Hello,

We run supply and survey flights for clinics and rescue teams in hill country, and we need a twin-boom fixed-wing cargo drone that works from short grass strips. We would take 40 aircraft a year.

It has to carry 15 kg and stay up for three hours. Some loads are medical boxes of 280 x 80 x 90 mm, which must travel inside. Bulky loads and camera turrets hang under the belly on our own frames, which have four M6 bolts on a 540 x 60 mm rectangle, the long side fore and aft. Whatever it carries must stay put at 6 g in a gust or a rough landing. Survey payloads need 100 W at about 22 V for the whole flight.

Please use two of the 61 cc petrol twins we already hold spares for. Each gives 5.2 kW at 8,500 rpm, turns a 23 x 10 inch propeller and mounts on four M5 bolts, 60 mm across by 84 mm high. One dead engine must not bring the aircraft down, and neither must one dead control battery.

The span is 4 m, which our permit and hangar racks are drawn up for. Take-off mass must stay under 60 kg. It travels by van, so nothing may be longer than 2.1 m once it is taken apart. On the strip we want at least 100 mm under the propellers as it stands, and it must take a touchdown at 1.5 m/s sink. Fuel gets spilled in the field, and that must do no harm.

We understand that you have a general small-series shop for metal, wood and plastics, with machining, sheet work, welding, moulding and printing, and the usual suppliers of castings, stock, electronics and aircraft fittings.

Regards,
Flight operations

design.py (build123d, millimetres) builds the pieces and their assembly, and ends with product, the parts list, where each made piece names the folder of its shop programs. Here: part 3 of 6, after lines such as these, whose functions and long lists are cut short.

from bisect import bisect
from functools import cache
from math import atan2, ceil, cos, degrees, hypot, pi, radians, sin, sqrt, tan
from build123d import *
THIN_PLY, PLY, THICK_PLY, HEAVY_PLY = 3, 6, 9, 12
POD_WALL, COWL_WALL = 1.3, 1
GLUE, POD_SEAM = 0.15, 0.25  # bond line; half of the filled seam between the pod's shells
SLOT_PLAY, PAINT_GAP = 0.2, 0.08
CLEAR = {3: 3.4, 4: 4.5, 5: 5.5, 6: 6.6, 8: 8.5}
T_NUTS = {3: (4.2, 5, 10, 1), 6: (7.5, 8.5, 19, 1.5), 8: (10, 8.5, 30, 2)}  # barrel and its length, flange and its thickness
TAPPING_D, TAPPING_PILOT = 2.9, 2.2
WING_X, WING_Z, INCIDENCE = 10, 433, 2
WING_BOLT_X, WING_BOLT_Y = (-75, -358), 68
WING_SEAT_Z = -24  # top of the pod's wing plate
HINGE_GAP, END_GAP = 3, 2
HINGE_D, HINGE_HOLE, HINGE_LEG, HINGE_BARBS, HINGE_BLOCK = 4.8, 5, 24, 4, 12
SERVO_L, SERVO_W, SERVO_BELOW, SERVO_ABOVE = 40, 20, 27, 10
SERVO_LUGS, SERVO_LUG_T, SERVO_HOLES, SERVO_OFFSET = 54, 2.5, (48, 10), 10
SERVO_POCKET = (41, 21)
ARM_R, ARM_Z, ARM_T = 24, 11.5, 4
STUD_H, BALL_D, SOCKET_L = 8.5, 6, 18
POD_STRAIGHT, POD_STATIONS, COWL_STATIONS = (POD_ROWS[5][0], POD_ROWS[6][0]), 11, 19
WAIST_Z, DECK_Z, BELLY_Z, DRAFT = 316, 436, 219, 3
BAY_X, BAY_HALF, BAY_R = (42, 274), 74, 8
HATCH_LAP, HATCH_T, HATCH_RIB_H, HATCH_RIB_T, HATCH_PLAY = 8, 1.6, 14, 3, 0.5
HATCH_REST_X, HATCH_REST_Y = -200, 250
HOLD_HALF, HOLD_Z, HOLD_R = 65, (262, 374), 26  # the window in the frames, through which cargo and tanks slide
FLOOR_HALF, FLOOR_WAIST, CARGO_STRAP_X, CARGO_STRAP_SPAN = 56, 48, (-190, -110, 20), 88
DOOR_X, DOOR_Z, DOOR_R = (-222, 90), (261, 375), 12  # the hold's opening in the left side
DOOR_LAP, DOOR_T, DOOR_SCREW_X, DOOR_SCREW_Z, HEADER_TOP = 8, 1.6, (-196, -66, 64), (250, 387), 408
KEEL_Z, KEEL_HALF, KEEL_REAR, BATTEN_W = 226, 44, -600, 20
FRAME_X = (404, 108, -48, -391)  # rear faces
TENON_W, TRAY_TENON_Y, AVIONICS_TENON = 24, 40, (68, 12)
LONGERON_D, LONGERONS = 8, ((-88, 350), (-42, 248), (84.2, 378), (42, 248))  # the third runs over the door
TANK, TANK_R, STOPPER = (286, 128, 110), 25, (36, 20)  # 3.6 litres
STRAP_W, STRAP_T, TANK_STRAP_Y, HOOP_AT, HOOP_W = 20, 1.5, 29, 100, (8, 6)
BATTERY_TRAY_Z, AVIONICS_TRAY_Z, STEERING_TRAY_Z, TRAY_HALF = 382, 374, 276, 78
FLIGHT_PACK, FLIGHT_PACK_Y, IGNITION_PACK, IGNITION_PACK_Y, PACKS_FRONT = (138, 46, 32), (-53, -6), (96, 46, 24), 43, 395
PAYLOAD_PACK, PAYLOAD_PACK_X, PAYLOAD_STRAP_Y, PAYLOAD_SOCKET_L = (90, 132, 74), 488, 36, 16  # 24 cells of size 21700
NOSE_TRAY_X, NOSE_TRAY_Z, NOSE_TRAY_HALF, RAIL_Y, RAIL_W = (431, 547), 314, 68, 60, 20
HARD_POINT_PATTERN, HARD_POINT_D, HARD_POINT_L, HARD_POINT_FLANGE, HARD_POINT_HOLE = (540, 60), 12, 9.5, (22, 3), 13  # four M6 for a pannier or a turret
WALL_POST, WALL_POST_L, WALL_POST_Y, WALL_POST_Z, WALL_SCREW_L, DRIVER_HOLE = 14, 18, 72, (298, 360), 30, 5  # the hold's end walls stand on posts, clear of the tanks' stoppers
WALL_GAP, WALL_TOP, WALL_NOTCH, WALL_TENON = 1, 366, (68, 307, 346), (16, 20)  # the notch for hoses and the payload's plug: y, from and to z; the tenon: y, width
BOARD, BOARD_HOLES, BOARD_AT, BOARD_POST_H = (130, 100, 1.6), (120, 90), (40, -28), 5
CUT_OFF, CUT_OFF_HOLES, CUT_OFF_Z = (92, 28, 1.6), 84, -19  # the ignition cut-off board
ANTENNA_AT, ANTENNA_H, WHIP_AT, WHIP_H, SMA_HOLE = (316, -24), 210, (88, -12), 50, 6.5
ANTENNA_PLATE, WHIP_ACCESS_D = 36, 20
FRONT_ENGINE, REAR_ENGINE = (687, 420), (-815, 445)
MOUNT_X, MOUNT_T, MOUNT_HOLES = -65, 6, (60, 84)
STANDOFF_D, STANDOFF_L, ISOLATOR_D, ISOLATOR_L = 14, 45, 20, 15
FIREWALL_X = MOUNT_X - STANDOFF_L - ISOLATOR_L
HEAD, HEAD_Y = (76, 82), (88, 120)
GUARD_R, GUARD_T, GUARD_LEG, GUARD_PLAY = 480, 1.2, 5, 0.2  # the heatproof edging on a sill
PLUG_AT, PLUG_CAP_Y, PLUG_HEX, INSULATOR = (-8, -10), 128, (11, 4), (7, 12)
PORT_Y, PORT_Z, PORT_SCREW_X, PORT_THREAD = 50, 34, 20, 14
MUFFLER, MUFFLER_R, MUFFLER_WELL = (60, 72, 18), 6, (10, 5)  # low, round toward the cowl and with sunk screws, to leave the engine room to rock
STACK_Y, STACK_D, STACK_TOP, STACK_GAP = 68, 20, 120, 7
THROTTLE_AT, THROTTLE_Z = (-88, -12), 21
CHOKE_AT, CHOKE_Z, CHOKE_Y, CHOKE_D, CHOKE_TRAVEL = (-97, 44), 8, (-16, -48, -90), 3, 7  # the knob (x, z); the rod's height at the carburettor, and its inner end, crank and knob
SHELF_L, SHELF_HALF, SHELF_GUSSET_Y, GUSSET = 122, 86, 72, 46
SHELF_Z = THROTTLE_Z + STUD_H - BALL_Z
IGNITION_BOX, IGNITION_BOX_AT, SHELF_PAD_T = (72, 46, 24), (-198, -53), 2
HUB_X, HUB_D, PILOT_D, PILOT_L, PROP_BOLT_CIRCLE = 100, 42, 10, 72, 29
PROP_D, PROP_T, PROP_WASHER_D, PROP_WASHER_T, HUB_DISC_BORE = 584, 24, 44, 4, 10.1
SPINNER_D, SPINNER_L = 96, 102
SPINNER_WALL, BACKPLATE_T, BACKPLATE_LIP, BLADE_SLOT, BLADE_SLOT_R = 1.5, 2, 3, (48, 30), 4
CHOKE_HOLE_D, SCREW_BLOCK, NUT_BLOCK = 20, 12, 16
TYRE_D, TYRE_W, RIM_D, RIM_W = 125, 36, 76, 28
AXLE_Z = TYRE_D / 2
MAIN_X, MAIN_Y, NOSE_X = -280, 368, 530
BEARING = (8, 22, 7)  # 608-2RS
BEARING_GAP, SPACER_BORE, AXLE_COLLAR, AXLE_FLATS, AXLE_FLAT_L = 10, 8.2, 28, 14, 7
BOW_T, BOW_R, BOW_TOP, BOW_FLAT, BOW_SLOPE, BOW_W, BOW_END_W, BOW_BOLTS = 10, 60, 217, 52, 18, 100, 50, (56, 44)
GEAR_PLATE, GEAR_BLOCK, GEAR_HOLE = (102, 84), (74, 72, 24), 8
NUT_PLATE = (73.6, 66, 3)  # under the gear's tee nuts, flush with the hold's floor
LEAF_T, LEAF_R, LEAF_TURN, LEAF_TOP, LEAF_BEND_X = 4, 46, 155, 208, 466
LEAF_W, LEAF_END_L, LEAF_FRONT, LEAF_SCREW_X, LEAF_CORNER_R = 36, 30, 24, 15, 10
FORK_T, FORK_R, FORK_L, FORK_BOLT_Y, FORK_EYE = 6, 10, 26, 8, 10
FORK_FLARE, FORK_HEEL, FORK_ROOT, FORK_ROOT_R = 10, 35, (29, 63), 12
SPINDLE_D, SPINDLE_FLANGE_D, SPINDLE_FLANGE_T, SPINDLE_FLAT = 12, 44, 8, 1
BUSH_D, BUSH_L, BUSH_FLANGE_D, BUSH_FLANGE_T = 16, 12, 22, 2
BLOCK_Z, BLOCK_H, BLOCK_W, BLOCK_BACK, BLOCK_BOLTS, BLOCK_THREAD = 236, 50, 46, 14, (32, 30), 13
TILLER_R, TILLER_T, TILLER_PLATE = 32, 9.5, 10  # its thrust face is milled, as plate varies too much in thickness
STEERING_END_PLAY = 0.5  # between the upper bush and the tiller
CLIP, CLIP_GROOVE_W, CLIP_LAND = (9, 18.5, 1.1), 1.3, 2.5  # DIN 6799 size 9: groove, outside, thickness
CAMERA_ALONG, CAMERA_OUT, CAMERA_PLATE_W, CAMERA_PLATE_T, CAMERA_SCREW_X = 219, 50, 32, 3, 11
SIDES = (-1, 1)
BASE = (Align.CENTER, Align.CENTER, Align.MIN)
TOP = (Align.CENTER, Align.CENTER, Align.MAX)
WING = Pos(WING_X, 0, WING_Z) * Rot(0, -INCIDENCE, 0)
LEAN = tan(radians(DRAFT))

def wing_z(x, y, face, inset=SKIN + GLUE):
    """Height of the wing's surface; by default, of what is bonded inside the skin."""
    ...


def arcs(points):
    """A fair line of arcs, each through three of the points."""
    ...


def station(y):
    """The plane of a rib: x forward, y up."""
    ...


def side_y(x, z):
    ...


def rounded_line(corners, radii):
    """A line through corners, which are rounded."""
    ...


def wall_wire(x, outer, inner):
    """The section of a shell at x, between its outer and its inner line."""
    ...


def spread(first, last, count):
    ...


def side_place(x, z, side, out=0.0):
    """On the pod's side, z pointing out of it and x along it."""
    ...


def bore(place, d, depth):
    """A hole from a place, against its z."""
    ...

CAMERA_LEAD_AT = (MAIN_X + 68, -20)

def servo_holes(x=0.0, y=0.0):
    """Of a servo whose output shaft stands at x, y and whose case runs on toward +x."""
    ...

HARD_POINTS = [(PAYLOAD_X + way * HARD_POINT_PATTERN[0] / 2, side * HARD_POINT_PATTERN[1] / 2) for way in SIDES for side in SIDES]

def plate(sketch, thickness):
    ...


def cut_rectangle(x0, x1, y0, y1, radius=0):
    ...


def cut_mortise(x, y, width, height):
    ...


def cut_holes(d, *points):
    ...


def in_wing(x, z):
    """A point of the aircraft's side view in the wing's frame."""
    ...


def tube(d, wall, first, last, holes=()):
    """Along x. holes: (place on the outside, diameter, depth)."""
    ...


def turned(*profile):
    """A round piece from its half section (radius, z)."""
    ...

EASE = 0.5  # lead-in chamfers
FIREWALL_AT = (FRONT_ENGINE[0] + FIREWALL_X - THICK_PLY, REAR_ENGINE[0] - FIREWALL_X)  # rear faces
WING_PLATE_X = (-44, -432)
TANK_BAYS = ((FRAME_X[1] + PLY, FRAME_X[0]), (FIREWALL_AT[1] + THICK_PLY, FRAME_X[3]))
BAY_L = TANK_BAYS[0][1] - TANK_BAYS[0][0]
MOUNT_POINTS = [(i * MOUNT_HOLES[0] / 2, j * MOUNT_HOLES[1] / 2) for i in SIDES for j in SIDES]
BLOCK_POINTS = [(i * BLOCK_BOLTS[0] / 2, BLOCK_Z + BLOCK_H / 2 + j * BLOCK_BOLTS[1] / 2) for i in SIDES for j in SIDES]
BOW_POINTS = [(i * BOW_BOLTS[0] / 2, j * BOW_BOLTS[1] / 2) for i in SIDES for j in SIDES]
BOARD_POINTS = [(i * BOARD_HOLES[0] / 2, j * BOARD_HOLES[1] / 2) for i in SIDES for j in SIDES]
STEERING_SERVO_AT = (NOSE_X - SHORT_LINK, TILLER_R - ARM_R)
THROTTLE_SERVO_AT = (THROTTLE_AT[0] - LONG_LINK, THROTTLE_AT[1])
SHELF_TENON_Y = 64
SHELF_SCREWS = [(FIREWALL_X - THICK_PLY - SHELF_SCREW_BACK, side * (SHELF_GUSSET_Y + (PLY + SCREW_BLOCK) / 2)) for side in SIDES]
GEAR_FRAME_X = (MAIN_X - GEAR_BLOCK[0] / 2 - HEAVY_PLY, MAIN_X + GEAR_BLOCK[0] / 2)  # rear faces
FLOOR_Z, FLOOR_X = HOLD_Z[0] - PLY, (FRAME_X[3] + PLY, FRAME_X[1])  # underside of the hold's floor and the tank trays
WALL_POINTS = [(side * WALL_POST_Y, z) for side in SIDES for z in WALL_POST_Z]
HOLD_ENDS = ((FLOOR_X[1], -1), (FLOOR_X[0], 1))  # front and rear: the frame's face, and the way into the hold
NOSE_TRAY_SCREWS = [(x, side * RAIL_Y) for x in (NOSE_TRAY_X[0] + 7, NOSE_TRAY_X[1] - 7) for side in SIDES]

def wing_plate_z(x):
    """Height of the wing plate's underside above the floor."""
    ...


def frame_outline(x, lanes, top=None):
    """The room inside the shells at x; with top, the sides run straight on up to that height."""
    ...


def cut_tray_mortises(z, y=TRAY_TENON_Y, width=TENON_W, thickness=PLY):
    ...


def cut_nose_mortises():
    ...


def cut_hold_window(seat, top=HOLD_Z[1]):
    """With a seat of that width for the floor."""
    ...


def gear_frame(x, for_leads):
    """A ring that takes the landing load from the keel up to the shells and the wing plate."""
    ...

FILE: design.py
def make_rear_gear_frame():
    return gear_frame(GEAR_FRAME_X[0], False)


def make_front_gear_frame():
    return gear_frame(GEAR_FRAME_X[1], True)


HEADER_AT = side_place(0, DOOR_SCREW_Z[1], 1, -POD_WALL - GLUE) * Rot(180, 0, 0)  # z points into the pod, y up


def make_door_header():
    """Bonded to the shell, the longeron and the wing plate, it carries the side over the door and holds the door's upper nuts."""
    rear, front, step = GEAR_FRAME_X[1] + HEAVY_PLY, FRAME_X[1], WING_X + WING_PLATE_X[0] + 3
    line = [(rear, DOOR_Z[1] + 0.5), (front, DOOR_Z[1] + 0.5), (front, HEADER_TOP), (step, HEADER_TOP), *((x, wing_plate_z(x)) for x in (step, rear))]
    with BuildSketch() as header:
        Polygon(*((x, z - DOOR_SCREW_Z[1]) for x, z in line), align=None)
        cut_holes(T_NUTS[3][0] + SLOT_PLAY, *((x, 0) for x in DOOR_SCREW_X))
    return plate(header.sketch, THICK_PLY)


def firewall_holes(axis_z):
    return [*((y, axis_z + z, CLEAR[5]) for y, z in MOUNT_POINTS), *((side * CUT_OFF_HOLES / 2, axis_z + CUT_OFF_Z, TAPPING_PILOT) for side in SIDES)]


FRONT_FIREWALL_HOLES = [*firewall_holes(FRONT_ENGINE[1]), *((y, z, CLEAR[5]) for y, z in BLOCK_POINTS)]
REAR_FIREWALL_HOLES = firewall_holes(REAR_ENGINE[1])


def firewall_outline(x, axis_z, holes):
    shoulder, top = axis_z + SHELF_Z + 10, axis_z + MOUNT_HOLES[1] / 2 + 14
    with BuildSketch() as wall:
        add(frame_outline(x, [], shoulder))
        Polygon((-52, shoulder), (52, shoulder), (42, top), (-42, top), align=None)
        cut_rectangle(-18, 18, axis_z + THROTTLE_Z - 1, top + 10, 5)  # for the throttle rod
        cut_tray_mortises(axis_z + SHELF_Z - PLY - SLOT_PLAY / 2, SHELF_TENON_Y, thickness=PLY + SLOT_PLAY)
        for y, z, d in holes:
            cut_holes(d, (y, z))
    return wall.sketch


def make_front_firewall():
    with BuildSketch() as wall:
        add(firewall_outline(FIREWALL_AT[0] + THICK_PLY, FRONT_ENGINE[1], FRONT_FIREWALL_HOLES))
        cut_nose_mortises()
    return plate(wall.sketch, THICK_PLY)


def make_rear_firewall():
    with BuildSketch() as wall:
        add(firewall_outline(FIREWALL_AT[1], REAR_ENGINE[1], REAR_FIREWALL_HOLES))
        cut_mortise(0, FLOOR_Z + PLY / 2, TENON_W, PLY + SLOT_PLAY)
    return plate(wall.sketch, THICK_PLY)


def make_keel():
    front = FIREWALL_AT[0] + THICK_PLY
    with BuildSketch() as keel:
        with Locations(((KEEL_REAR + front + 10) / 2, 0)):
            RectangleRounded(front + 10 - KEEL_REAR, 2 * KEEL_HALF, 6)
        for x, thickness in (*((x, PLY) for x in FRAME_X), *((x, HEAVY_PLY) for x in GEAR_FRAME_X), (FIREWALL_AT[0], THICK_PLY)):
            cut_mortise(x + thickness / 2, 0, thickness, TENON_W)
        cut_holes(GEAR_HOLE, *((MAIN_X + x, y) for x, y in BOW_POINTS))
        cut_holes(BUSH_FLANGE_D + 2, (NOSE_X, 0))
        cut_holes(12, CAMERA_LEAD_AT)
        cut_holes(HARD_POINT_D + SLOT_PLAY, *HARD_POINTS)
        cut_holes(WHIP_ACCESS_D, WHIP_AT)
        for rear, front in ((-580, -435), (155, 385)):
            cut_rectangle(rear, front, -24, 24, 14)
    return plate(keel.sketch, PLY)


def make_hard_point():
    """z = 0 on the keel, beside a frame. An outside load is screwed up against its end, through a hole in the belly."""
    r, flange, top = HARD_POINT_D / 2, HARD_POINT_FLANGE[0] / 2, HARD_POINT_FLANGE[1]
    return turned((3, -HARD_POINT_L), (r - EASE, -HARD_POINT_L), (r, EASE - HARD_POINT_L), (r, 0), (flange, 0), (flange, top), (3, top))


BATTEN = [(-BATTEN_W / 2, KEEL_Z), *((y, BELLY_Z + POD_WALL + GLUE + abs(y) * LEAN) for y in (-BATTEN_W / 2, 0, BATTEN_W / 2)), (BATTEN_W / 2, KEEL_Z)]
BATTEN_X = ((POD_STRAIGHT[0], MAIN_X - GEAR_PLATE[0] / 2 - 1), (MAIN_X + GEAR_PLATE[0] / 2 + 1, WHIP_AT[0] - WHIP_ACCESS_D / 2), (WHIP_AT[0] + WHIP_ACCESS_D / 2, NOSE_X - BUSH_FLANGE_D / 2 - 4))


def batten(rear, front):
    """Under the keel; the shells' lower edges meet on it."""
    with BuildPart() as strip:
        with BuildSketch(Plane.YZ.offset(rear)):
            Polygon(*BATTEN, align=None)
        extrude(amount=front - rear)
    return strip.part


def make_rear_batten():
    return batten(*BATTEN_X[0])


def make_middle_batten():
    return batten(*BATTEN_X[1])


def make_front_batten():
    return batten(*BATTEN_X[2])


def make_gear_plate():
    """It lies between the keel and the gear bow."""
    with BuildSketch() as shape:
        RectangleRounded(*GEAR_PLATE, 5)
        cut_holes(GEAR_HOLE, *BOW_POINTS)
    return plate(shape.sketch, THICK_PLY)


def make_gear_block():
    """The gear's bolts clamp through it."""
    with BuildPart() as block:
        Box(GEAR_BLOCK[0] - 2 * GLUE, *GEAR_BLOCK[1:], align=BASE)
        for x, y in BOW_POINTS:
            bore(Pos(x, y, GEAR_BLOCK[2]), GEAR_HOLE, GEAR_BLOCK[2])
    return block.part


def tray_outline(rear, front, half, tenons=(PLY, PLY), tenon_y=TRAY_TENON_Y, tenon_w=TENON_W):
    with BuildSketch() as tray:
        with Locations(((rear + front) / 2, 0)):
            Rectangle(front - rear, 2 * half)
        with Locations([((rear - tenons[0] + front + tenons[1]) / 2, side * tenon_y) for side in SIDES]):
            Rectangle(front - rear + sum(tenons), tenon_w)
    return tray.sketch


def cut_strap_slots(x, y, width):
    for side in SIDES:
        cut_rectangle(x - STRAP_W / 2 - 2, x + STRAP_W / 2 + 2, y + side * (width / 2 - 2), y + side * (width / 2 + 4), 2)


def cut_end_slots(x, y, length):
    """For a strap that runs fore and aft round a load."""
    for way in SIDES:
        cut_rectangle(x + way * length / 2, x + way * (length / 2 + 5), y - STRAP_W / 2 - 1, y + STRAP_W / 2 + 1, 1)


def cut_servo_seat(x, y):
    """For a servo whose case runs on toward -x."""
    with Locations((x - SERVO_OFFSET, y)):
        RectangleRounded(*SERVO_POCKET, 2, mode=Mode.SUBTRACT)
    cut_holes(TAPPING_PILOT, *((x - u, y - v) for u, v in servo_holes()))


def make_hold_floor():
    """The gear's bolts clamp it onto both gear frames."""
    with BuildSketch() as floor:
        add(tray_outline(*FLOOR_X, FLOOR_HALF, tenon_y=TENON_W))
        for x in GEAR_FRAME_X:
            for side in SIDES:
                cut_rectangle(x - SLOT_PLAY / 2, x + HEAVY_PLY + SLOT_PLAY / 2, side * FLOOR_WAIST / 2, side * (FLOOR_HALF + 1))
        for x in CARGO_STRAP_X:
            cut_strap_slots(x, 0, CARGO_STRAP_SPAN)
        cut_holes(T_NUTS[6][0] + SLOT_PLAY, *((MAIN_X + x, y) for x, y in BOW_POINTS))
        cut_holes(WHIP_ACCESS_D, WHIP_AT)
        for x, way in HOLD_ENDS:
            for side in SIDES:
                cut_mortise(x + way * (WALL_POST_L + PLY / 2), side * WALL_TENON[0], PLY, WALL_TENON[1])
    with BuildPart() as part:
        add(plate(floor.sketch, PLY))
        with Locations((MAIN_X, 0, PLY)):  # the nut plate's recess runs out into the slots for the gear frames
            Box(GEAR_BLOCK[0] + 2 * SLOT_PLAY, NUT_PLATE[1] + SLOT_PLAY, NUT_PLATE[2], align=TOP, mode=Mode.SUBTRACT)
    return part.part


def make_nut_plate():
    """Let into the hold's floor, it spreads the pull of the gear's bolts, 3.4 kN each when one wheel lands first."""
    with BuildSketch() as shape:
        RectangleRounded(*NUT_PLATE[:2], 2)
        cut_holes(T_NUTS[6][0] + SLOT_PLAY, *BOW_POINTS)
    return plate(shape.sketch, NUT_PLATE[2])


def make_hold_wall():
    """Half of an end wall, small enough to pass door and frames. It stands in the floor and bears on two posts, and keeps the cargo off a tank."""
    edge, (notch, low, high) = WALL_POST_Y + WALL_POST / 2, WALL_NOTCH
    with BuildSketch() as wall:
        Polygon((WALL_GAP / 2, HOLD_Z[0]), (FLOOR_HALF, HOLD_Z[0]), (edge, WALL_POST_Z[0] - WALL_POST / 2), (edge, WALL_TOP), (WALL_GAP / 2, WALL_TOP), align=None)
        with Locations((WALL_TENON[0], HOLD_Z[0])):
            RectangleRounded(WALL_TENON[1], 2 * PLY, 1)
        cut_rectangle(notch, edge + 10, low, high, 6)
        cut_holes(CLEAR[3], *WALL_POINTS[2:])
    return plate(wall.sketch, PLY)


def make_wall_post():
    with BuildPart() as post:
        Box(WALL_POST, WALL_POST, WALL_POST_L, align=BASE)
        bore(Pos(0, 0, WALL_POST_L), CLEAR[3], WALL_POST_L)
    return post.part


HOOP_FOOT_Y = 44


def make_tank_tray():
    with BuildSketch() as tray:
        add(tray_outline(-BAY_L / 2, BAY_L / 2, FLOOR_HALF, tenon_y=0, tenon_w=TENON_W - SLOT_PLAY))
        for way in SIDES:
            cut_rectangle(way * 10, way * (HOOP_AT - 14), -34, 34, 14)
            for side in SIDES:
                cut_mortise(way * HOOP_AT, side * (HOOP_FOOT_Y + 10), PLY, 20)
                cut_rectangle(way * TANK[0] / 2, way * BAY_L, side * TANK_STRAP_Y - STRAP_W / 2 - 1, side * TANK_STRAP_Y + STRAP_W / 2 + 1)
    return plate(tray.sketch, PLY)


def make_tank_hoop():
    """It stands in the tray and guides the tank."""
    side, top = HOOP_W
    with BuildSketch() as hoop:
        with Locations((0, (sum(HOLD_Z) + top - side) / 2)):
            RectangleRounded(2 * (HOLD_HALF + side), HOLD_Z[1] - HOLD_Z[0] + top + side, HOLD_R + side)
        cut_hold_window(2 * HOOP_FOOT_Y - SLOT_PLAY)
        cut_rectangle(-HOLD_HALF, HOLD_HALF, FLOOR_Z - side, FLOOR_Z)
    return plate(hoop.sketch, PLY)


FLIGHT_PACK_X = PACKS_FRONT - FLIGHT_PACK[0] / 2
IGNITION_PACK_X = [PACKS_FRONT - n * IGNITION_PACK[0] / 2 for n in (1, 3)]  # for the front and the rear engine


def make_battery_tray():
    with BuildSketch() as tray:
        add(tray_outline(*TANK_BAYS[0], TRAY_HALF))
        for y in FLIGHT_PACK_Y:
            cut_end_slots(FLIGHT_PACK_X, y, FLIGHT_PACK[0])
        cut_end_slots(sum(IGNITION_PACK_X) / 2, IGNITION_PACK_Y, 2 * IGNITION_PACK[0])
    return plate(tray.sketch, PLY)


def make_avionics_tray():
    with BuildSketch() as tray:
        add(tray_outline(FRAME_X[2] + PLY, FRAME_X[1], TRAY_HALF, (PLY, PLY), *AVIONICS_TENON))
        cut_holes(TAPPING_PILOT, *((BOARD_AT[0] + x, BOARD_AT[1] + y) for x, y in BOARD_POINTS))
        cut_rectangle(BOARD_AT[0] - 44, BOARD_AT[0] + 44, BOARD_AT[1] - 30, BOARD_AT[1] + 30, 12)
    return plate(tray.sketch, PLY)


def make_steering_tray():
    with BuildSketch() as tray:
        add(tray_outline(FRAME_X[0] + PLY, FIREWALL_AT[0], FLOOR_HALF, (PLY, THICK_PLY)))
        cut_rectangle(NOSE_X - BLOCK_BACK - 3, FIREWALL_AT[0] + 20, -BLOCK_W / 2 - 2, BLOCK_W / 2 + 2, 2)
        cut_servo_seat(*STEERING_SERVO_AT)
    return plate(tray.sketch, PLY)


def make_nose_rail():
    """Let into the front frame and the firewall."""
    with BuildSketch() as rail:
        with Locations((FRAME_X[0], 0)):
            Rectangle(FIREWALL_AT[0] + THICK_PLY - FRAME_X[0], RAIL_W, align=(Align.MIN, Align.CENTER))
        cut_holes(TAPPING_PILOT, *((x, 0) for x, _ in NOSE_TRAY_SCREWS[::2]))
    return plate(rail.sketch, THICK_PLY)


def make_nose_tray():
    """It carries the payload's pack behind the firewall, and lifts out with it."""
    with BuildSketch() as tray:
        with Locations((sum(NOSE_TRAY_X) / 2, 0)):
            RectangleRounded(NOSE_TRAY_X[1] - NOSE_TRAY_X[0], 2 * NOSE_TRAY_HALF, 4)
        for side in SIDES:
            cut_end_slots(PAYLOAD_PACK_X, side * PAYLOAD_STRAP_Y, PAYLOAD_PACK[0])
        cut_rectangle(NOSE_TRAY_X[1] - 15, NOSE_TRAY_X[1] + 10, -BLOCK_W / 2 + 3, BLOCK_W / 2 - 3, 4)
        cut_holes(CLEAR[3], *NOSE_TRAY_SCREWS)
    return plate(tray.sketch, PLY)


def make_engine_shelf():
    """In the engine's frame."""
    front = FIREWALL_X - THICK_PLY
    with BuildSketch() as shelf:
        add(tray_outline(front - SHELF_L, front, SHELF_HALF, (0, THICK_PLY), SHELF_TENON_Y))
        cut_servo_seat(*THROTTLE_SERVO_AT)
        cut_strap_slots(*IGNITION_BOX_AT, IGNITION_BOX[1])
        cut_rectangle(front - 40, front - 14, -20, 20, 6)
        cut_holes(CLEAR[3], *SHELF_SCREWS)
    return plate(shelf.sketch, PLY)


def make_shelf_gusset():
    with BuildSketch() as gusset:
        Polygon((0, 0), (-GUSSET, 0), (-GUSSET, -6), (-6, -GUSSET), (0, -GUSSET), align=None)
    return plate(gusset.sketch, PLY)


def make_wing_plate():
    """In the wing's frame."""
    halves = [side_y(0, (WING * Pos(x, 0, WING_SEAT_Z)).position.Z) - POD_WALL - GLUE for x in WING_PLATE_X]
    with BuildSketch() as shape:
        Polygon((WING_PLATE_X[1], -halves[1]), (WING_PLATE_X[0], -halves[0]), (WING_PLATE_X[0], halves[0]), (WING_PLATE_X[1], halves[1]), align=None)
        cut_rectangle(-330, -130, -70, 70, 16)  # for the wing's leads
        cut_holes(T_NUTS[8][0] + SLOT_PLAY, *((x, side * WING_BOLT_Y) for x in WING_BOLT_X for side in SIDES))
        for side in SIDES:
            cut_mortise(in_wing(FRAME_X[3] + PLY / 2, wing_plate_z(FRAME_X[3]) + THICK_PLY / 2)[0], side * TRAY_TENON_Y, PLY + 0.4, TENON_W)
    return plate(shape.sketch, THICK_PLY)


def make_screw_block():
    """Bonded under each screw of the engine shelves."""
    with BuildSketch() as block:
        Rectangle(SCREW_BLOCK, SCREW_BLOCK)
        cut_holes(TAPPING_PILOT, (0, 0))
    return plate(block.sketch, THICK_PLY)


def make_nut_block():
    """Bonded inside a shell, with a tee nut for a screw of a cowl or the door."""
    with BuildSketch() as block:
        Rectangle(NUT_BLOCK, NUT_BLOCK)
        cut_holes(T_NUTS[3][0] + SLOT_PLAY, (0, 0))
    return plate(block.sketch, PLY)


def make_antenna_plate():
    with BuildSketch() as shape:
        RectangleRounded(ANTENNA_PLATE, ANTENNA_PLATE, 6)
        cut_holes(SMA_HOLE, (0, 0))
    return plate(shape.sketch, THIN_PLY)


def make_longeron():
    return tube(LONGERON_D, 1, FIREWALL_AT[1], FIREWALL_AT[0] + THICK_PLY)


HATCH_RIB_X = (BAY_X[1] - BAY_X[0]) / 2 - HATCH_PLAY - HATCH_RIB_T  # inner faces
LATCH_PIN_D, LATCH_PIN_L, LATCH_PIN_Z = 3, 10.5, -3.1

def make_hatch():
    """z = 0 on the deck's crown. The tongue goes under the deck in front, the latch's pin behind."""
    half_l, half_w = (BAY_X[1] - BAY_X[0]) / 2 + HATCH_LAP, BAY_HALF + HATCH_LAP
    with BuildPart() as hatch:
        with BuildSketch(Plane.YZ):
            drop = (half_w + 1) * LEAN
            Polygon((-half_w - 1, -drop), (0, 0), (half_w + 1, -drop), (half_w + 1, HATCH_T - drop), (0, HATCH_T), (-half_w - 1, HATCH_T - drop), align=None)
        extrude(amount=half_l + 1, both=True)
        with BuildSketch():
            RectangleRounded(2 * half_l, 2 * half_w, 10)
        extrude(amount=20, both=True, mode=Mode.INTERSECT)
        rib = BAY_HALF - BAY_R
        with BuildSketch(*(Plane.YZ.offset(side * (HATCH_RIB_X + HATCH_RIB_T / 2)) for side in SIDES)):
            Polygon((-rib, -HATCH_RIB_H), (rib, -HATCH_RIB_H), (rib, 1 - rib * LEAN), (0, 1), (-rib, 1 - rib * LEAN), align=None)
        extrude(amount=HATCH_RIB_T / 2, both=True)
        with BuildSketch(Plane.XY.offset(-POD_WALL - 3)):
            with Locations((HATCH_RIB_X + 11, 0)):
                RectangleRounded(20, 96, 1)
        extrude(amount=-2.5)
        with Locations((-HATCH_RIB_X + 12, 0, 0.5)):  # pad and slot of the latch
            Box(24, 12, 1.5, align=TOP)
            Box(12, 4, 8, mode=Mode.SUBTRACT)
        with Locations((-HATCH_RIB_X - HATCH_RIB_T / 2, 0, LATCH_PIN_Z + LATCH_PIN_D / 2 + SLOT_PLAY)):
            Box(HATCH_RIB_T, LATCH_PIN_D + 3 * SLOT_PLAY, HATCH_RIB_H, align=TOP, mode=Mode.SUBTRACT)
    return hatch.part


def make_hatch_latch():
    with BuildPart() as latch:
        with Locations((-HATCH_RIB_X + 12, 0, -1.1)):
            Box(23, 10, 7, align=TOP)
            with Locations((-3, 0, 0)):
                Cylinder(1.5, 6, align=BASE)
        with Locations(Pos(-HATCH_RIB_X + 1, 0, LATCH_PIN_Z) * Rot(0, 90, 0)):
            Cylinder(LATCH_PIN_D / 2, LATCH_PIN_L, align=TOP)
    return latch.part


def hatch_place():
    rear, front = (Vector(x, HATCH_REST_Y, wing_z(x, 0, 1, -0.02)) for x in (HATCH_REST_X - HATCH_RIB_X, HATCH_REST_X + HATCH_RIB_X))
    return WING * Pos((rear + front) / 2) * Rot(0, -degrees(atan2(front.Z - rear.Z, front.X - rear.X)), 0) * Pos(0, 0, HATCH_RIB_H)


# ---------------------------------------------------------------- Landing gear

BOW_OUT = BOW_R + BOW_T
BOW_LEG_L = (MAIN_Y - AXLE_COLLAR - BOW_FLAT - BOW_OUT) / cos(radians(BOW_SLOPE))
BOW_TAB_L = BOW_TOP - BOW_OUT - BOW_LEG_L * sin(radians(BOW_SLOPE)) - AXLE_Z  # down to the axle


def bow_leg(side):
    """On top of a leg where it leaves the first bend, y down the leg."""
    return Rot(0, 0, 90 - 90 * side) * Pos(0, BOW_FLAT, -BOW_OUT) * Rot(-BOW_SLOPE, 0, 0) * Pos(0, 0, BOW_OUT)


CAMERA_SCREWS = [bow_leg(-1) * Pos(side * CAMERA_SCREW_X, CAMERA_ALONG, 0) for side in SIDES]


def make_gear_bow():
    """z = 0 on its top."""
    slope, tab_y, axle = radians(BOW_SLOPE), MAIN_Y - AXLE_COLLAR, AXLE_Z - BOW_TOP

    def face_line(inset):
        r = BOW_OUT - inset
        knee, elbow = BOW_FLAT + r * tan(slope / 2), tab_y - inset
        half = [(knee, -inset), (elbow, -inset - (elbow - knee) * tan(slope)), (elbow, axle - BOW_END_W / 2)]
        return rounded_line([*((-y, z) for y, z in reversed(half)), *half], [r] * 4)

    with BuildPart() as bow:
        extrude(Face(wall_wire(0, face_line(0), face_line(BOW_T))), amount=BOW_W / 2, both=True)
        for side in SIDES:
            with BuildSketch(Plane(bow_leg(side))):
                Polygon((BOW_W / 2, 0), (BOW_W, 0), (BOW_W, 400), (BOW_END_W / 2, 400), (BOW_END_W / 2, BOW_LEG_L), align=None)
                mirror(about=Plane.YZ)
            extrude(amount=100, both=True, mode=Mode.SUBTRACT)
        with BuildSketch(Plane.XZ):
            with Locations((0, axle - BOW_END_W / 2)):
                Rectangle(2 * BOW_END_W, BOW_END_W)
            cut_holes(BOW_END_W, (0, axle))
            with Locations((0, axle)):
                Circle(CLEAR[8] / 2)
        extrude(amount=MAIN_Y, both=True, mode=Mode.SUBTRACT)
        for x, y in BOW_POINTS:
            bore(Pos(x, y, 0), CLEAR[6], BOW_T)
        for place in CAMERA_SCREWS:
            bore(place, 4, BOW_T)
    return bow.part


def make_camera_plate():
    with BuildSketch() as shape:
        with Locations((CAMERA_OUT / 2 - 2, 0)):
            RectangleRounded(CAMERA_OUT + 36, CAMERA_PLATE_W, 8)
        cut_holes(CLEAR[4], (-CAMERA_SCREW_X, 0), (CAMERA_SCREW_X, 0), (CAMERA_OUT, 0))
    return plate(shape.sketch, CAMERA_PLATE_T)


LEAF_FLAT = NOSE_X - LEAF_BEND_X
LEAF_END = Pos(-LEAF_FLAT, 0, -LEAF_T - LEAF_R) * Rot(0, 180 - LEAF_TURN, 0) * Pos(0, 0, -LEAF_R)  # on its upper face, x along the lower straight
FORK_BOLTS = [(LEAF_END_L - FORK_L / 2, side * FORK_BOLT_Y) for side in SIDES]
FORK_AXLE = (LEAF_END.inverse() * Pos(0, 0, AXLE_Z - LEAF_TOP)).position


def make_nose_leaf():
    """The origin is on the steering axis, on the leaf's top."""
    with BuildPart() as leaf:
        with BuildSketch():
            with Locations(((LEAF_FRONT - LEAF_FLAT) / 2, 0)):
                top = Rectangle(LEAF_FRONT + LEAF_FLAT, LEAF_W)
            fillet(top.vertices().group_by(Axis.X)[-1], LEAF_CORNER_R)
            cut_holes(CLEAR[5], (-LEAF_SCREW_X, 0), (LEAF_SCREW_X, 0))
        extrude(amount=-LEAF_T)
        revolve(leaf.faces().sort_by(Axis.X)[0], Axis((-LEAF_FLAT, 0, -LEAF_T - LEAF_R), (0, -1, 0)), LEAF_TURN)
        with BuildSketch(Plane(LEAF_END)):
            Rectangle(LEAF_END_L, LEAF_W, align=(Align.MIN, Align.CENTER))
            cut_holes(CLEAR[5], *FORK_BOLTS)
        extrude(amount=-LEAF_T)
    return leaf.part


FORK_REAR, FORK_FRONT, FORK_BEND = LEAF_END_L - FORK_L, LEAF_END_L + FORK_FLARE, AXLE_COLLAR - FORK_R


def fork_foot():
    """Seen from above: what lies on the leaf. It widens toward the bend, round the tyre's shoulder."""
    waist = (LEAF_END_L, FORK_BEND - FORK_FLARE)
    with BuildSketch() as foot:
        Polygon((FORK_REAR, -LEAF_W / 2), (LEAF_END_L, -LEAF_W / 2), waist, (FORK_FRONT, FORK_BEND), (FORK_REAR, FORK_BEND), align=None)
        fillet(foot.vertices().sort_by_distance(waist)[0], FORK_ROOT_R)
    return foot.sketch


def fork_cheek():
    """Seen from the side: what hangs below the bend. The arm leaves it in a wide radius."""
    eye = Vector(FORK_AXLE.X, FORK_AXLE.Z - 1)
    throat, chin = (Vector(FORK_FRONT, -depth) for depth in FORK_ROOT)
    across = (eye - (throat + chin) / 2).normalized().rotate(Axis.Z, 90) * FORK_EYE
    with BuildSketch() as cheek:
        Polygon((FORK_REAR, -FORK_R), (FORK_REAR, -FORK_HEEL), chin, eye - across, eye + across, throat, (FORK_FRONT, -FORK_R), align=None)
        fillet([cheek.vertices().sort_by_distance(corner)[0] for corner in (throat, chin)], FORK_ROOT_R)
        with Locations(eye):
            Circle(FORK_EYE)
        cut_holes(CLEAR[8], (FORK_AXLE.X, FORK_AXLE.Z))
    return cheek.sketch


def make_nose_fork():
    """In the frame of the leaf's end. It carries the wheel from the left."""
    with BuildPart() as fork:
        with BuildSketch():
            add(fork_foot())
            cut_holes(CLEAR[5], *FORK_BOLTS)
        extrude(amount=FORK_T)
        revolve(fork.faces().sort_by(Axis.Y)[-1], Axis((0, FORK_BEND, -FORK_R), (-1, 0, 0)), 90)
        extrude(station(AXLE_COLLAR) * fork_cheek(), amount=FORK_T, dir=(0, 1, 0))
    return fork.part


SPINDLE_SEAT, SPINDLE_COLLAR_D, RUNNING_PLAY = BLOCK_Z - BUSH_FLANGE_T - LEAF_TOP, 20, 0.1
TILLER_Z = BLOCK_Z + BLOCK_H + BUSH_FLANGE_T + STEERING_END_PLAY
CLIP_Z = TILLER_Z + TILLER_T - LEAF_TOP
SPINDLE_L = CLIP_Z + CLIP_GROOVE_W + CLIP_LAND
SPINDLE_FLAT_L = SPINDLE_L - CLIP_Z + TILLER_T - 1


def make_steering_spindle():
    """In flight the leg hangs on the clip above the tiller."""
    r, flange, collar = (SPINDLE_D - RUNNING_PLAY) / 2, SPINDLE_FLANGE_D / 2, SPINDLE_COLLAR_D / 2
    groove = [(r, CLIP_Z), (CLIP[0] / 2, CLIP_Z), (CLIP[0] / 2, CLIP_Z + CLIP_GROOVE_W), (r, CLIP_Z + CLIP_GROOVE_W)]
    with BuildPart() as spindle:
        add(turned((0, 0), (flange - EASE, 0), (flange, EASE), (flange, SPINDLE_FLANGE_T), (collar, SPINDLE_FLANGE_T), (collar, SPINDLE_SEAT), (r, SPINDLE_SEAT), *groove, (r, SPINDLE_L - EASE), (r - EASE, SPINDLE_L), (0, SPINDLE_L)))
        with Locations((0, SPINDLE_FLAT - SPINDLE_D / 2, SPINDLE_L)):  # for the tiller's set screw
            Box(SPINDLE_D, 4, SPINDLE_FLAT_L, align=(Align.CENTER, Align.MAX, Align.MAX), mode=Mode.SUBTRACT)
        for side in SIDES:
            bore(Pos(side * LEAF_SCREW_X, 0, SPINDLE_FLANGE_T), 5, SPINDLE_FLANGE_T)
    return spindle.part


BUSH_PRESS = 0.05


def make_steering_bush():
    """z = 0 under the flange."""
    r, inner = (BUSH_D + BUSH_PRESS) / 2, SPINDLE_D / 2
    return turned((inner, -BUSH_L), (r - EASE, -BUSH_L), (r, EASE - BUSH_L), (r, 0), (BUSH_FLANGE_D / 2, 0), (BUSH_FLANGE_D / 2, BUSH_FLANGE_T), (inner, BUSH_FLANGE_T))


BLOCK_FRONT = FIREWALL_AT[0] - NOSE_X
BLOCK_HOLES = [Pos(BLOCK_FRONT, y, z - BLOCK_Z) * Rot(0, 90, 0) for y, z in BLOCK_POINTS]


def block_outline():
    with BuildSketch() as outline:
        half = BLOCK_W / 2
        Polygon((BLOCK_FRONT, -half), (BLOCK_FRONT, half), (4, half), (-BLOCK_BACK, 9), (-BLOCK_BACK, -9), (4, -half), align=None)
    return outline.sketch


def make_steering_block():
    with BuildPart() as block:
        extrude(block_outline(), amount=BLOCK_H)
        bore(Pos(0, 0, BLOCK_H), BUSH_D, BLOCK_H)
        chamfer(block.edges().filter_by(GeomType.CIRCLE), 0.3)
        for place in BLOCK_HOLES:
            bore(place, 5, BLOCK_THREAD)
    return block.part


TILLER_HUB_R = 13
TILLER_SCREW = Pos(0, -TILLER_HUB_R, TILLER_T / 2 + 0.5) * Rot(90, 0, 0)


def tiller_outline():
    with BuildSketch() as outline:
        Polygon((-10, 0), (10, 0), (5, TILLER_R), (-5, TILLER_R), align=None)
        Circle(TILLER_HUB_R)
        with Locations((0, TILLER_R)):
            Circle(5)
    return outline.sketch


def make_tiller():
    with BuildPart() as tiller:
        extrude(tiller_outline(), amount=TILLER_T)
        bore(Pos(0, 0, TILLER_T), SPINDLE_D, TILLER_T)
        bore(Pos(0, TILLER_R, TILLER_T), 3, TILLER_T)
        bore(TILLER_SCREW, 4, TILLER_HUB_R)
    return tiller.part


BEARING_OUT = BEARING_GAP / 2 + BEARING[2]  # outer face of a bearing from the wheel's middle
RIM_SEAT_D, RIM_LIP, HUB_BORE, HUB_DISH_D, HUB_DISH_SLOPE, SEAT_PRESS, TYRE_STRETCH = 70, 2, 18, 60, 4, 0.09, 1


def make_wheel_hub():
    seat = (BEARING[1] - SEAT_PRESS) / 2
    half = [(HUB_BORE / 2, BEARING_GAP / 2), (seat, BEARING_GAP / 2), (seat, BEARING_OUT - EASE), (seat + EASE, BEARING_OUT), (HUB_DISH_D / 2 - HUB_DISH_SLOPE, BEARING_OUT), (HUB_DISH_D / 2, RIM_W / 2), (RIM_D / 2, RIM_W / 2), (RIM_D / 2, RIM_W / 2 - RIM_LIP), (RIM_SEAT_D / 2, RIM_W / 2 - RIM_LIP)]
    return turned(*half, *((r, -z) for r, z in reversed(half)))


def make_bearing_spacer():
    inner, outer, half = SPACER_BORE / 2, ABUTMENT_D / 2, BEARING_GAP / 2
    return turned((inner, -half), (outer, -half), (outer, half), (inner, half))


AXLE_STUD, AXLE_TIP, AXLE_COLLAR_D, AXLE_COLLAR_L, ABUTMENT_D, RELIEF_D, RELIEF_W = 22, 12, 16, 9, 12, 4.5, 1.6
AXLE_SEAT, AXLE_SHOULDER = AXLE_COLLAR - BEARING_OUT, AXLE_COLLAR + BEARING_OUT - 0.3


def make_axle():
    """z = 0 on the leg. An M8 stud, a collar, the seat of two 608 bearings and an M6 tip."""
    end, journal, collar = AXLE_SHOULDER + AXLE_TIP, BEARING[0] / 2, AXLE_COLLAR_D / 2
    with BuildPart() as axle:
        add(turned((0, -AXLE_STUD), (3.2, -AXLE_STUD), (4, 0.8 - AXLE_STUD), (4, 0), (collar, 0), (collar, AXLE_COLLAR_L), (ABUTMENT_D / 2, AXLE_COLLAR_L), (ABUTMENT_D / 2, AXLE_SEAT), (journal, AXLE_SEAT), (journal, AXLE_SHOULDER - 0.3), (journal - 0.3, AXLE_SHOULDER),
                   (RELIEF_D / 2, AXLE_SHOULDER), (RELIEF_D / 2, AXLE_SHOULDER + RELIEF_W), (3, AXLE_SHOULDER + RELIEF_W), (3, end - 0.7), (2.3, end), (0, end)))
        with Locations([(0, side * (AXLE_FLATS / 2 + 1), 0) for side in SIDES]):  # for a spanner
            Box(AXLE_COLLAR_D, 2, AXLE_FLAT_L, align=BASE, mode=Mode.SUBTRACT)
    return axle.part


def make_tyre():
    with BuildPart() as tyre:
        with BuildSketch(Plane.XZ) as section:
            with Locations(((TYRE_D + RIM_D) / 4, 0)):
                Rectangle((TYRE_D - RIM_D) / 2, TYRE_W)
            fillet(section.vertices().group_by(Axis.X)[-1], 15)
            fillet(section.vertices().group_by(Axis.X)[0], 4)
            with Locations(((RIM_SEAT_D - TYRE_STRETCH) / 2, 0)):
                Rectangle(RIM_D - RIM_SEAT_D, RIM_W - 2 * RIM_LIP, align=(Align.MIN, Align.CENTER))
        revolve(axis=Axis.Z)
    return tyre.part


# ---------------------------------------------------------------- Engine installation

PROP_BOLTS = [(PROP_BOLT_CIRCLE / 2 * cos(a), PROP_BOLT_CIRCLE / 2 * sin(a)) for a in (pi / 4 + k * pi / 2 for k in range(4))]
STANDOFF_THREAD, SPINNER_RIM_D = 13, SPINNER_D - 2 * SPINNER_WALL


def make_standoff():
    r = STANDOFF_D / 2
    with BuildPart() as standoff:
        add(turned((0, 0), (r - EASE, 0), (r, EASE), (r, STANDOFF_L - EASE), (r - EASE, STANDOFF_L), (0, STANDOFF_L)))
        for place in (Pos(0, 0, STANDOFF_L), Rot(180, 0, 0)):
            bore(place, 5, STANDOFF_THREAD)
    return standoff.part


def hub_disc(*profile):
    with BuildPart() as disc:
        add(turned((HUB_DISC_BORE / 2, 0), *profile, (HUB_DISC_BORE / 2, profile[-1][1])))
        for x, y in PROP_BOLTS:
            bore(Pos(x, y, profile[-1][1]), CLEAR[5], profile[-1][1])
    return disc.part


def make_propeller_washer():
    r = PROP_WASHER_D / 2
    return hub_disc((r, 0), (r, PROP_WASHER_T - 1), (r - 1, PROP_WASHER_T))


def make_spinner_backplate():
    """Its lip holds the spinner's rim in."""
    lip, top = (SPINNER_RIM_D + RUNNING_PLAY) / 2, BACKPLATE_T + BACKPLATE_LIP
    return hub_disc((SPINNER_D / 2, 0), (SPINNER_D / 2, top), (lip + 0.3, top), (lip, top - 0.3), (lip, BACKPLATE_T))


SPINNER_ROOF = PILOT_L - BACKPLATE_T  # where it bears on the end of the crankshaft
SPINNER_SEAT, SPINNER_COUNTERBORE, SPINNER_TIP_D, SPINNER_SHOULDER = SPINNER_ROOF + 14, 9, 11, BACKPLATE_LIP + 0.2
SPINNER_OUTSIDE = ((SPINNER_D / 2, SPINNER_SHOULDER), (34, SPINNER_L / 2), (SPINNER_TIP_D / 2, SPINNER_L - 4))  # three points of an arc
SPINNER_INSIDE = ((SPINNER_RIM_D / 2 - SPINNER_WALL, 8), (36.5, 40), (22.5, SPINNER_ROOF))


def make_spinner():
    """z = 0 on the backplate."""
    rim, tip, counterbore = SPINNER_RIM_D / 2, SPINNER_OUTSIDE[-1][1], SPINNER_COUNTERBORE / 2
    with BuildPart() as spinner:
        with BuildSketch(Plane.XZ):
            with BuildLine():
                ThreePointArc(*SPINNER_OUTSIDE)
                Polyline(SPINNER_OUTSIDE[-1], (counterbore, tip), (counterbore, SPINNER_SEAT), (CLEAR[5] / 2, SPINNER_SEAT), (CLEAR[5] / 2, SPINNER_ROOF), SPINNER_INSIDE[-1])
                ThreePointArc(*SPINNER_INSIDE)
                Polyline(SPINNER_INSIDE[0], (SPINNER_INSIDE[0][0], 0), (rim, 0), (rim, SPINNER_SHOULDER), SPINNER_OUTSIDE[0])
            make_face()
        revolve(axis=Axis.Z)
        with BuildSketch(Plane.XZ):  # for the blades
            RectangleRounded(BLADE_SLOT[0], 2 * BLADE_SLOT[1], BLADE_SLOT_R)
        extrude(amount=SPINNER_D, both=True, mode=Mode.SUBTRACT)
    return spinner.part


# ---------------------------------------------------------------- Bought units

ON_X, FLIP = Rot(0, 90, 0), Rot(180, 0, 0)  # they lay z along x, and upside down
BLADE = ((16, 36, 19, 14), (55, 42, 14, 28), (105, 54, 9, 21), (165, 54, 7, 14), (220, 44, 5, 10.5), (270, 29, 3.5, 8.5), (PROP_D / 2, 12, 2, 8))  # radius, chord, thickness, angle of a 23 x 10


def make_engine():
    """The fixed part of an opposed twin: crankcase, mounting lugs, carburettor and two finned cylinders."""
    with BuildPart() as engine:
        with Locations(ON_X):
            add(turned((0, MOUNT_X), (31, MOUNT_X), (31, 38), (19, 62), (19, 80), (10.1, 80), (10.1, 60), (0, 60)))
        with BuildSketch(Plane.YZ.offset(MOUNT_X)):
            for y, z in MOUNT_POINTS[:2]:
                SlotCenterToCenter(2 * hypot(y, z), 16, rotation=degrees(atan2(z, y)))
            cut_holes(CLEAR[5], *MOUNT_POINTS)
        extrude(amount=MOUNT_T)
        with Locations((THROTTLE_AT[0] + 3, THROTTLE_AT[1], 0)):
            Box(42, 34, 34)
        with Locations(Pos(THROTTLE_AT[0] - 18, THROTTLE_AT[1], 0) * ON_X):
            Cylinder(13, 8, align=TOP)
        bore(Pos(THROTTLE_AT[0] - 26, THROTTLE_AT[1], 0) * Rot(0, -90, 0), 18, 12)
        bore(Pos(*THROTTLE_AT, 17), 5.1, 20)
        choke = Pos(CHOKE_AT[0], 0, CHOKE_Z) * Rot(90, 0, 0)
        bore(choke * Pos(0, 0, 17 - THROTTLE_AT[1]), CHOKE_D + 0.1, 14)
        bore(choke * Pos(0, 0, CHOKE_D - CHOKE_Y[0]), 2 * CHOKE_D + 0.2, CHOKE_D + CHOKE_TRAVEL)
        with Locations((70, 0, -17)):  # Hall sensor
            Box(14, 12, 9, align=TOP)
        for side in SIDES:
            outward = Rot(-90 * side, 0, 0)
            with Locations(outward):
                Cylinder(24, HEAD_Y[0], align=BASE)
            with BuildSketch(*(Plane(outward).offset(y) for y in spread(40, HEAD_Y[0] - 8, 6))):
                RectangleRounded(66, 64, 12)
            extrude(amount=2.5)
            with BuildPart() as head:
                with BuildSketch(Plane(outward).offset(HEAD_Y[0])):
                    RectangleRounded(*HEAD, 10)
                extrude(amount=HEAD_Y[1] - HEAD_Y[0])
                chamfer(head.faces().sort_by(Axis((0, 0, 0), (0, side, 0)))[-1].edges(), 4)
                with Locations([(0, side * HEAD_Y[1], z) for z in (-31, -22, 4, 13, 22, 31)]):
                    Box(HEAD[0], 24, 4, mode=Mode.SUBTRACT)
            bore(plug_place(side), 10, 12)
            with Locations((0, side * PORT_Y, PORT_Z)):
                Box(2 * PORT_SCREW_X + 12, 22, PORT_THREAD + 4, align=TOP)
            for x in SIDES:
                bore(Pos(x * PORT_SCREW_X, side * PORT_Y, PORT_Z), 5, PORT_THREAD)
            bore(Pos(0, side * PORT_Y, PORT_Z), 16, 10)
    return engine.part


def plug_place(side):
    return Pos(PLUG_AT[0], side * HEAD_Y[1], PLUG_AT[1]) * Rot(-90 * side, 0, 0)


def make_crankshaft():
    """Its nose with the propeller hub, along z."""
    with BuildPart() as crank:
        add(turned((0, 60.5), (10, 60.5), (10, 81), (HUB_D / 2, 81), (HUB_D / 2, HUB_X), (PILOT_D / 2, HUB_X), (PILOT_D / 2, HUB_X + PILOT_L), (0, HUB_X + PILOT_L)))
        for x, y in PROP_BOLTS:
            bore(Pos(x, y, HUB_X), 5, 16)
        bore(Pos(0, 0, HUB_X + PILOT_L), 5, 14)
    return crank.part


def make_throttle_lever():
    """z = 0 on its top."""
    with BuildPart() as lever:
        with BuildSketch():
            SlotCenterPoint((0, ARM_R / 2), (0, ARM_R), 8)
            cut_holes(3, (0, ARM_R))
        extrude(amount=-3.8)
        Cylinder(2.5, 23.5, align=TOP)
    return lever.part


def make_choke_rod():
    """In the engine's frame. A finger through the cowl presses it in to choke; the carburettor's spring opens it again."""
    inner, crank, knob = CHOKE_Y
    with BuildPart() as rod:
        with BuildLine(Plane.YZ.offset(CHOKE_AT[0])):
            FilletPolyline((inner, CHOKE_Z), (crank, CHOKE_Z), (crank, CHOKE_AT[1]), (knob, CHOKE_AT[1]), radius=2 * CHOKE_D)
        with BuildSketch(Plane((CHOKE_AT[0], inner, CHOKE_Z), z_dir=(0, 1, 0))):
            Circle(CHOKE_D / 2)
        sweep()
        with Locations(Pos(CHOKE_AT[0], inner, CHOKE_Z) * Rot(90, 0, 0)):
            Cylinder(CHOKE_D, CHOKE_D, align=BASE)
        with Locations(Pos(CHOKE_AT[0], knob, CHOKE_AT[1]) * Rot(90, 0, 0)):
            Cylinder(5, 4, align=TOP)
    return rod.part


def make_sill_guard():
    """U-shaped edging, bent as the shell is; z = 0 on the sill, y outward."""
    slot, turn = POD_WALL + 2 * GUARD_PLAY, degrees(HEAD[0] / GUARD_R)
    with BuildPart() as guard:
        with BuildSketch(Plane(Pos(0, -GUARD_R, 0) * Rot(0, 0, -turn / 2) * Plane.YZ.location)):
            with Locations((GUARD_R, (GUARD_T - GUARD_LEG) / 2)):
                RectangleRounded(slot + 2 * GUARD_T, GUARD_LEG + GUARD_T, 0.5)
            cut_rectangle(GUARD_R - slot / 2, GUARD_R + slot / 2, -GUARD_LEG, 0.02)
        revolve(axis=Axis((0, -GUARD_R, 0), (0, 0, 1)), revolution_arc=turn)
    return guard.part


def make_spark_plug():
    with BuildPart() as plug:
        Cylinder(5, 9, align=TOP)
        with BuildSketch():
            RegularPolygon(PLUG_HEX[0] / 2, 6, major_radius=False)
        extrude(amount=PLUG_HEX[1])
        Cylinder(INSULATOR[0] / 2, INSULATOR[1], align=BASE)
    return plug.part


def make_plug_cap():
    """In the spark plug's frame. Its boot grips the insulator, and its lead leaves toward -x."""
    out = PLUG_CAP_Y - HEAD_Y[1]
    with BuildPart() as cap:
        with Locations((0, 0, EASE)):
            Cylinder(8, out + 6 - EASE, align=BASE)
        with Locations(Pos(0, 0, out) * ON_X):
            Cylinder(5, 32, align=TOP)
        bore(FLIP, PLUG_HEX[0] + 2, PLUG_HEX[1] + EASE)
        bore(FLIP, INSULATOR[0] - 0.2, INSULATOR[1])
    return cap.part


def make_muffler():
    """z = 0 on the exhaust port, the stack toward +y."""
    (length, width, height), stack = MUFFLER, STACK_Y - PORT_Y - 0.5
    with BuildPart() as muffler:
        with BuildSketch() as can:
            with Locations((0, STACK_Y + STACK_D / 2 - PORT_Y)):
                Rectangle(length, width, align=(Align.CENTER, Align.MAX))
            fillet(can.vertices().group_by(Axis.Y)[-1], length / 2 - 1)
            fillet(can.vertices().group_by(Axis.Y)[0], MUFFLER_R + 2)
        extrude(amount=height)
        fillet(muffler.faces().sort_by(Axis.Z)[-1].edges(), MUFFLER_R)
        with Locations((0, stack, height / 2)):
            Cylinder(STACK_D / 2, STACK_TOP - PORT_Z - height / 2, align=BASE)
        bore(Pos(0, stack, STACK_TOP - PORT_Z), STACK_D - 2, STACK_TOP - PORT_Z - height / 2 + 3)
        bore(FLIP, 24, height - 4)
        for side in SIDES:
            bore(Pos(side * PORT_SCREW_X, 0, height), *MUFFLER_WELL)
            bore(Pos(side * PORT_SCREW_X, 0, height), CLEAR[5], height)
    return muffler.part


def make_isolator():
    return turned((0, 7.5), (2.5, 7.5), (2.5, 0), (ISOLATOR_D / 2, 0), (ISOLATOR_D / 2, ISOLATOR_L), (2.5, ISOLATOR_L), (2.5, ISOLATOR_L + 10), (0, ISOLATOR_L + 10))


def propeller(hand):
    """z = 0 on the face toward the engine, the blades along y."""
    with BuildPart() as prop:
        Cylinder(24, PROP_T, align=BASE)
        blade = Solid.make_loft([station(r) * Pos(0, PROP_T / 2) * Rot(0, 0, -hand * angle) * Wire(arcs([(chord / 2, 0), (0, thick / 2), (-chord / 2, 0), (0, -thick / 2), (chord / 2, 0)])) for r, chord, thick, angle in BLADE])
        add([blade, blade.rotate(Axis.Z, 180)])
        bore(Pos(0, 0, PROP_T), PILOT_D + 0.1, PROP_T)
        for x, y in PROP_BOLTS:
            bore(Pos(x, y, PROP_T), CLEAR[5], PROP_T)
    return prop.part


def make_tractor_propeller():
    return propeller(1)


def make_pusher_propeller():
    return propeller(-1)


def make_servo():
    with BuildPart() as servo:
        with BuildSketch(Plane.XY.offset(-SERVO_BELOW)):
            with Locations((SERVO_OFFSET, 0)):
                RectangleRounded(SERVO_L, SERVO_W, 3)
        extrude(amount=SERVO_BELOW + SERVO_ABOVE - 2)
        with BuildSketch():
            with Locations((SERVO_OFFSET, 0)):
                RectangleRounded(SERVO_LUGS, SERVO_W - 2, 2)
            cut_holes(3.2, *servo_holes())
        extrude(amount=SERVO_LUG_T)
        Cylinder(8, SERVO_ABOVE, align=BASE)
        bore(Pos(0, 0, SERVO_ABOVE), 6, 10)
    return servo.part


def make_servo_arm():
    """The output shaft with its metal arm, which points to +y."""
    with BuildPart() as arm:
        with BuildSketch(Plane.XY.offset(ARM_Z)):
            SlotCenterPoint((0, ARM_R / 2), (0, ARM_R), 7)
            Circle(6)
            cut_holes(3, (0, ARM_R))
        extrude(amount=ARM_T)
        with Locations((0, 0, ARM_Z)):
            Cylinder(2.95, ARM_Z - 0.2, align=TOP)
    return arm.part


def make_ball_stud():
    with BuildPart() as stud:
        Cylinder(1.5, 5, align=TOP)
        with BuildSketch():
            RegularPolygon(2.75, 6, major_radius=False)
        extrude(amount=2)
        Cylinder(1.25, STUD_H, align=BASE)
        with Locations((0, 0, STUD_H)):
            Sphere(BALL_D / 2)
    return stud.part


def make_ball_socket():
    """About the ball's centre, the shank toward +x."""
    with BuildPart() as socket:
        with Locations((0, 0, -1.6)):
            Cylinder(4.5, 5.8, align=BASE)
        with Locations(Pos(6, 0, 0) * ON_X):
            Cylinder(2.75, SOCKET_L - 6, align=BASE)
        with Locations((4.5, 0, 0.5)):
            Box(4, 4, 4)
        Sphere(BALL_D / 2 + 0.05, mode=Mode.SUBTRACT)
        bore(Pos(SOCKET_L, 0, 0) * ON_X, 3, SOCKET_L - 7)
    return socket.part


def hinge_half(way):
    """Of a pin hinge with barbed legs: the fork (way 1) has the pin, the other half the eye."""
    with BuildPart() as half:
        with Locations(Rot(90, 0, 0)):
            Sphere(HINGE_D / 2)
        with Locations((way * (HINGE_GAP + 0.6) / 2, 0, 0)):
            Box(HINGE_GAP, 3.6, 2)
        Box(10, 1.7 if way > 0 else 1.6, 10, mode=Mode.SUBTRACT if way > 0 else Mode.INTERSECT)
        with Locations(Rot(90, 0, 0)):
            Cylinder(0.75 if way > 0 else 0.8, 2, mode=Mode.ADD if way > 0 else Mode.SUBTRACT)
        with Locations(Pos(way * HINGE_GAP, 0, 0) * Rot(0, 90 * way, 0)):
            r, pitch = HINGE_D / 2, (HINGE_LEG - HINGE_GAP) / (HINGE_BARBS + 1)
            barbs = [point for n in range(1, HINGE_BARBS + 1) for point in ((r, n * pitch), (r - 0.5, n * pitch + 1), (r, n * pitch + 1))]
            add(turned((0, 0), (r, 0), *barbs, (r, HINGE_LEG - HINGE_GAP), (0, HINGE_LEG - HINGE_GAP)))
    return half.part


def make_hinge_fork():
    return hinge_half(1)


def make_hinge_eye():
    return hinge_half(-1)
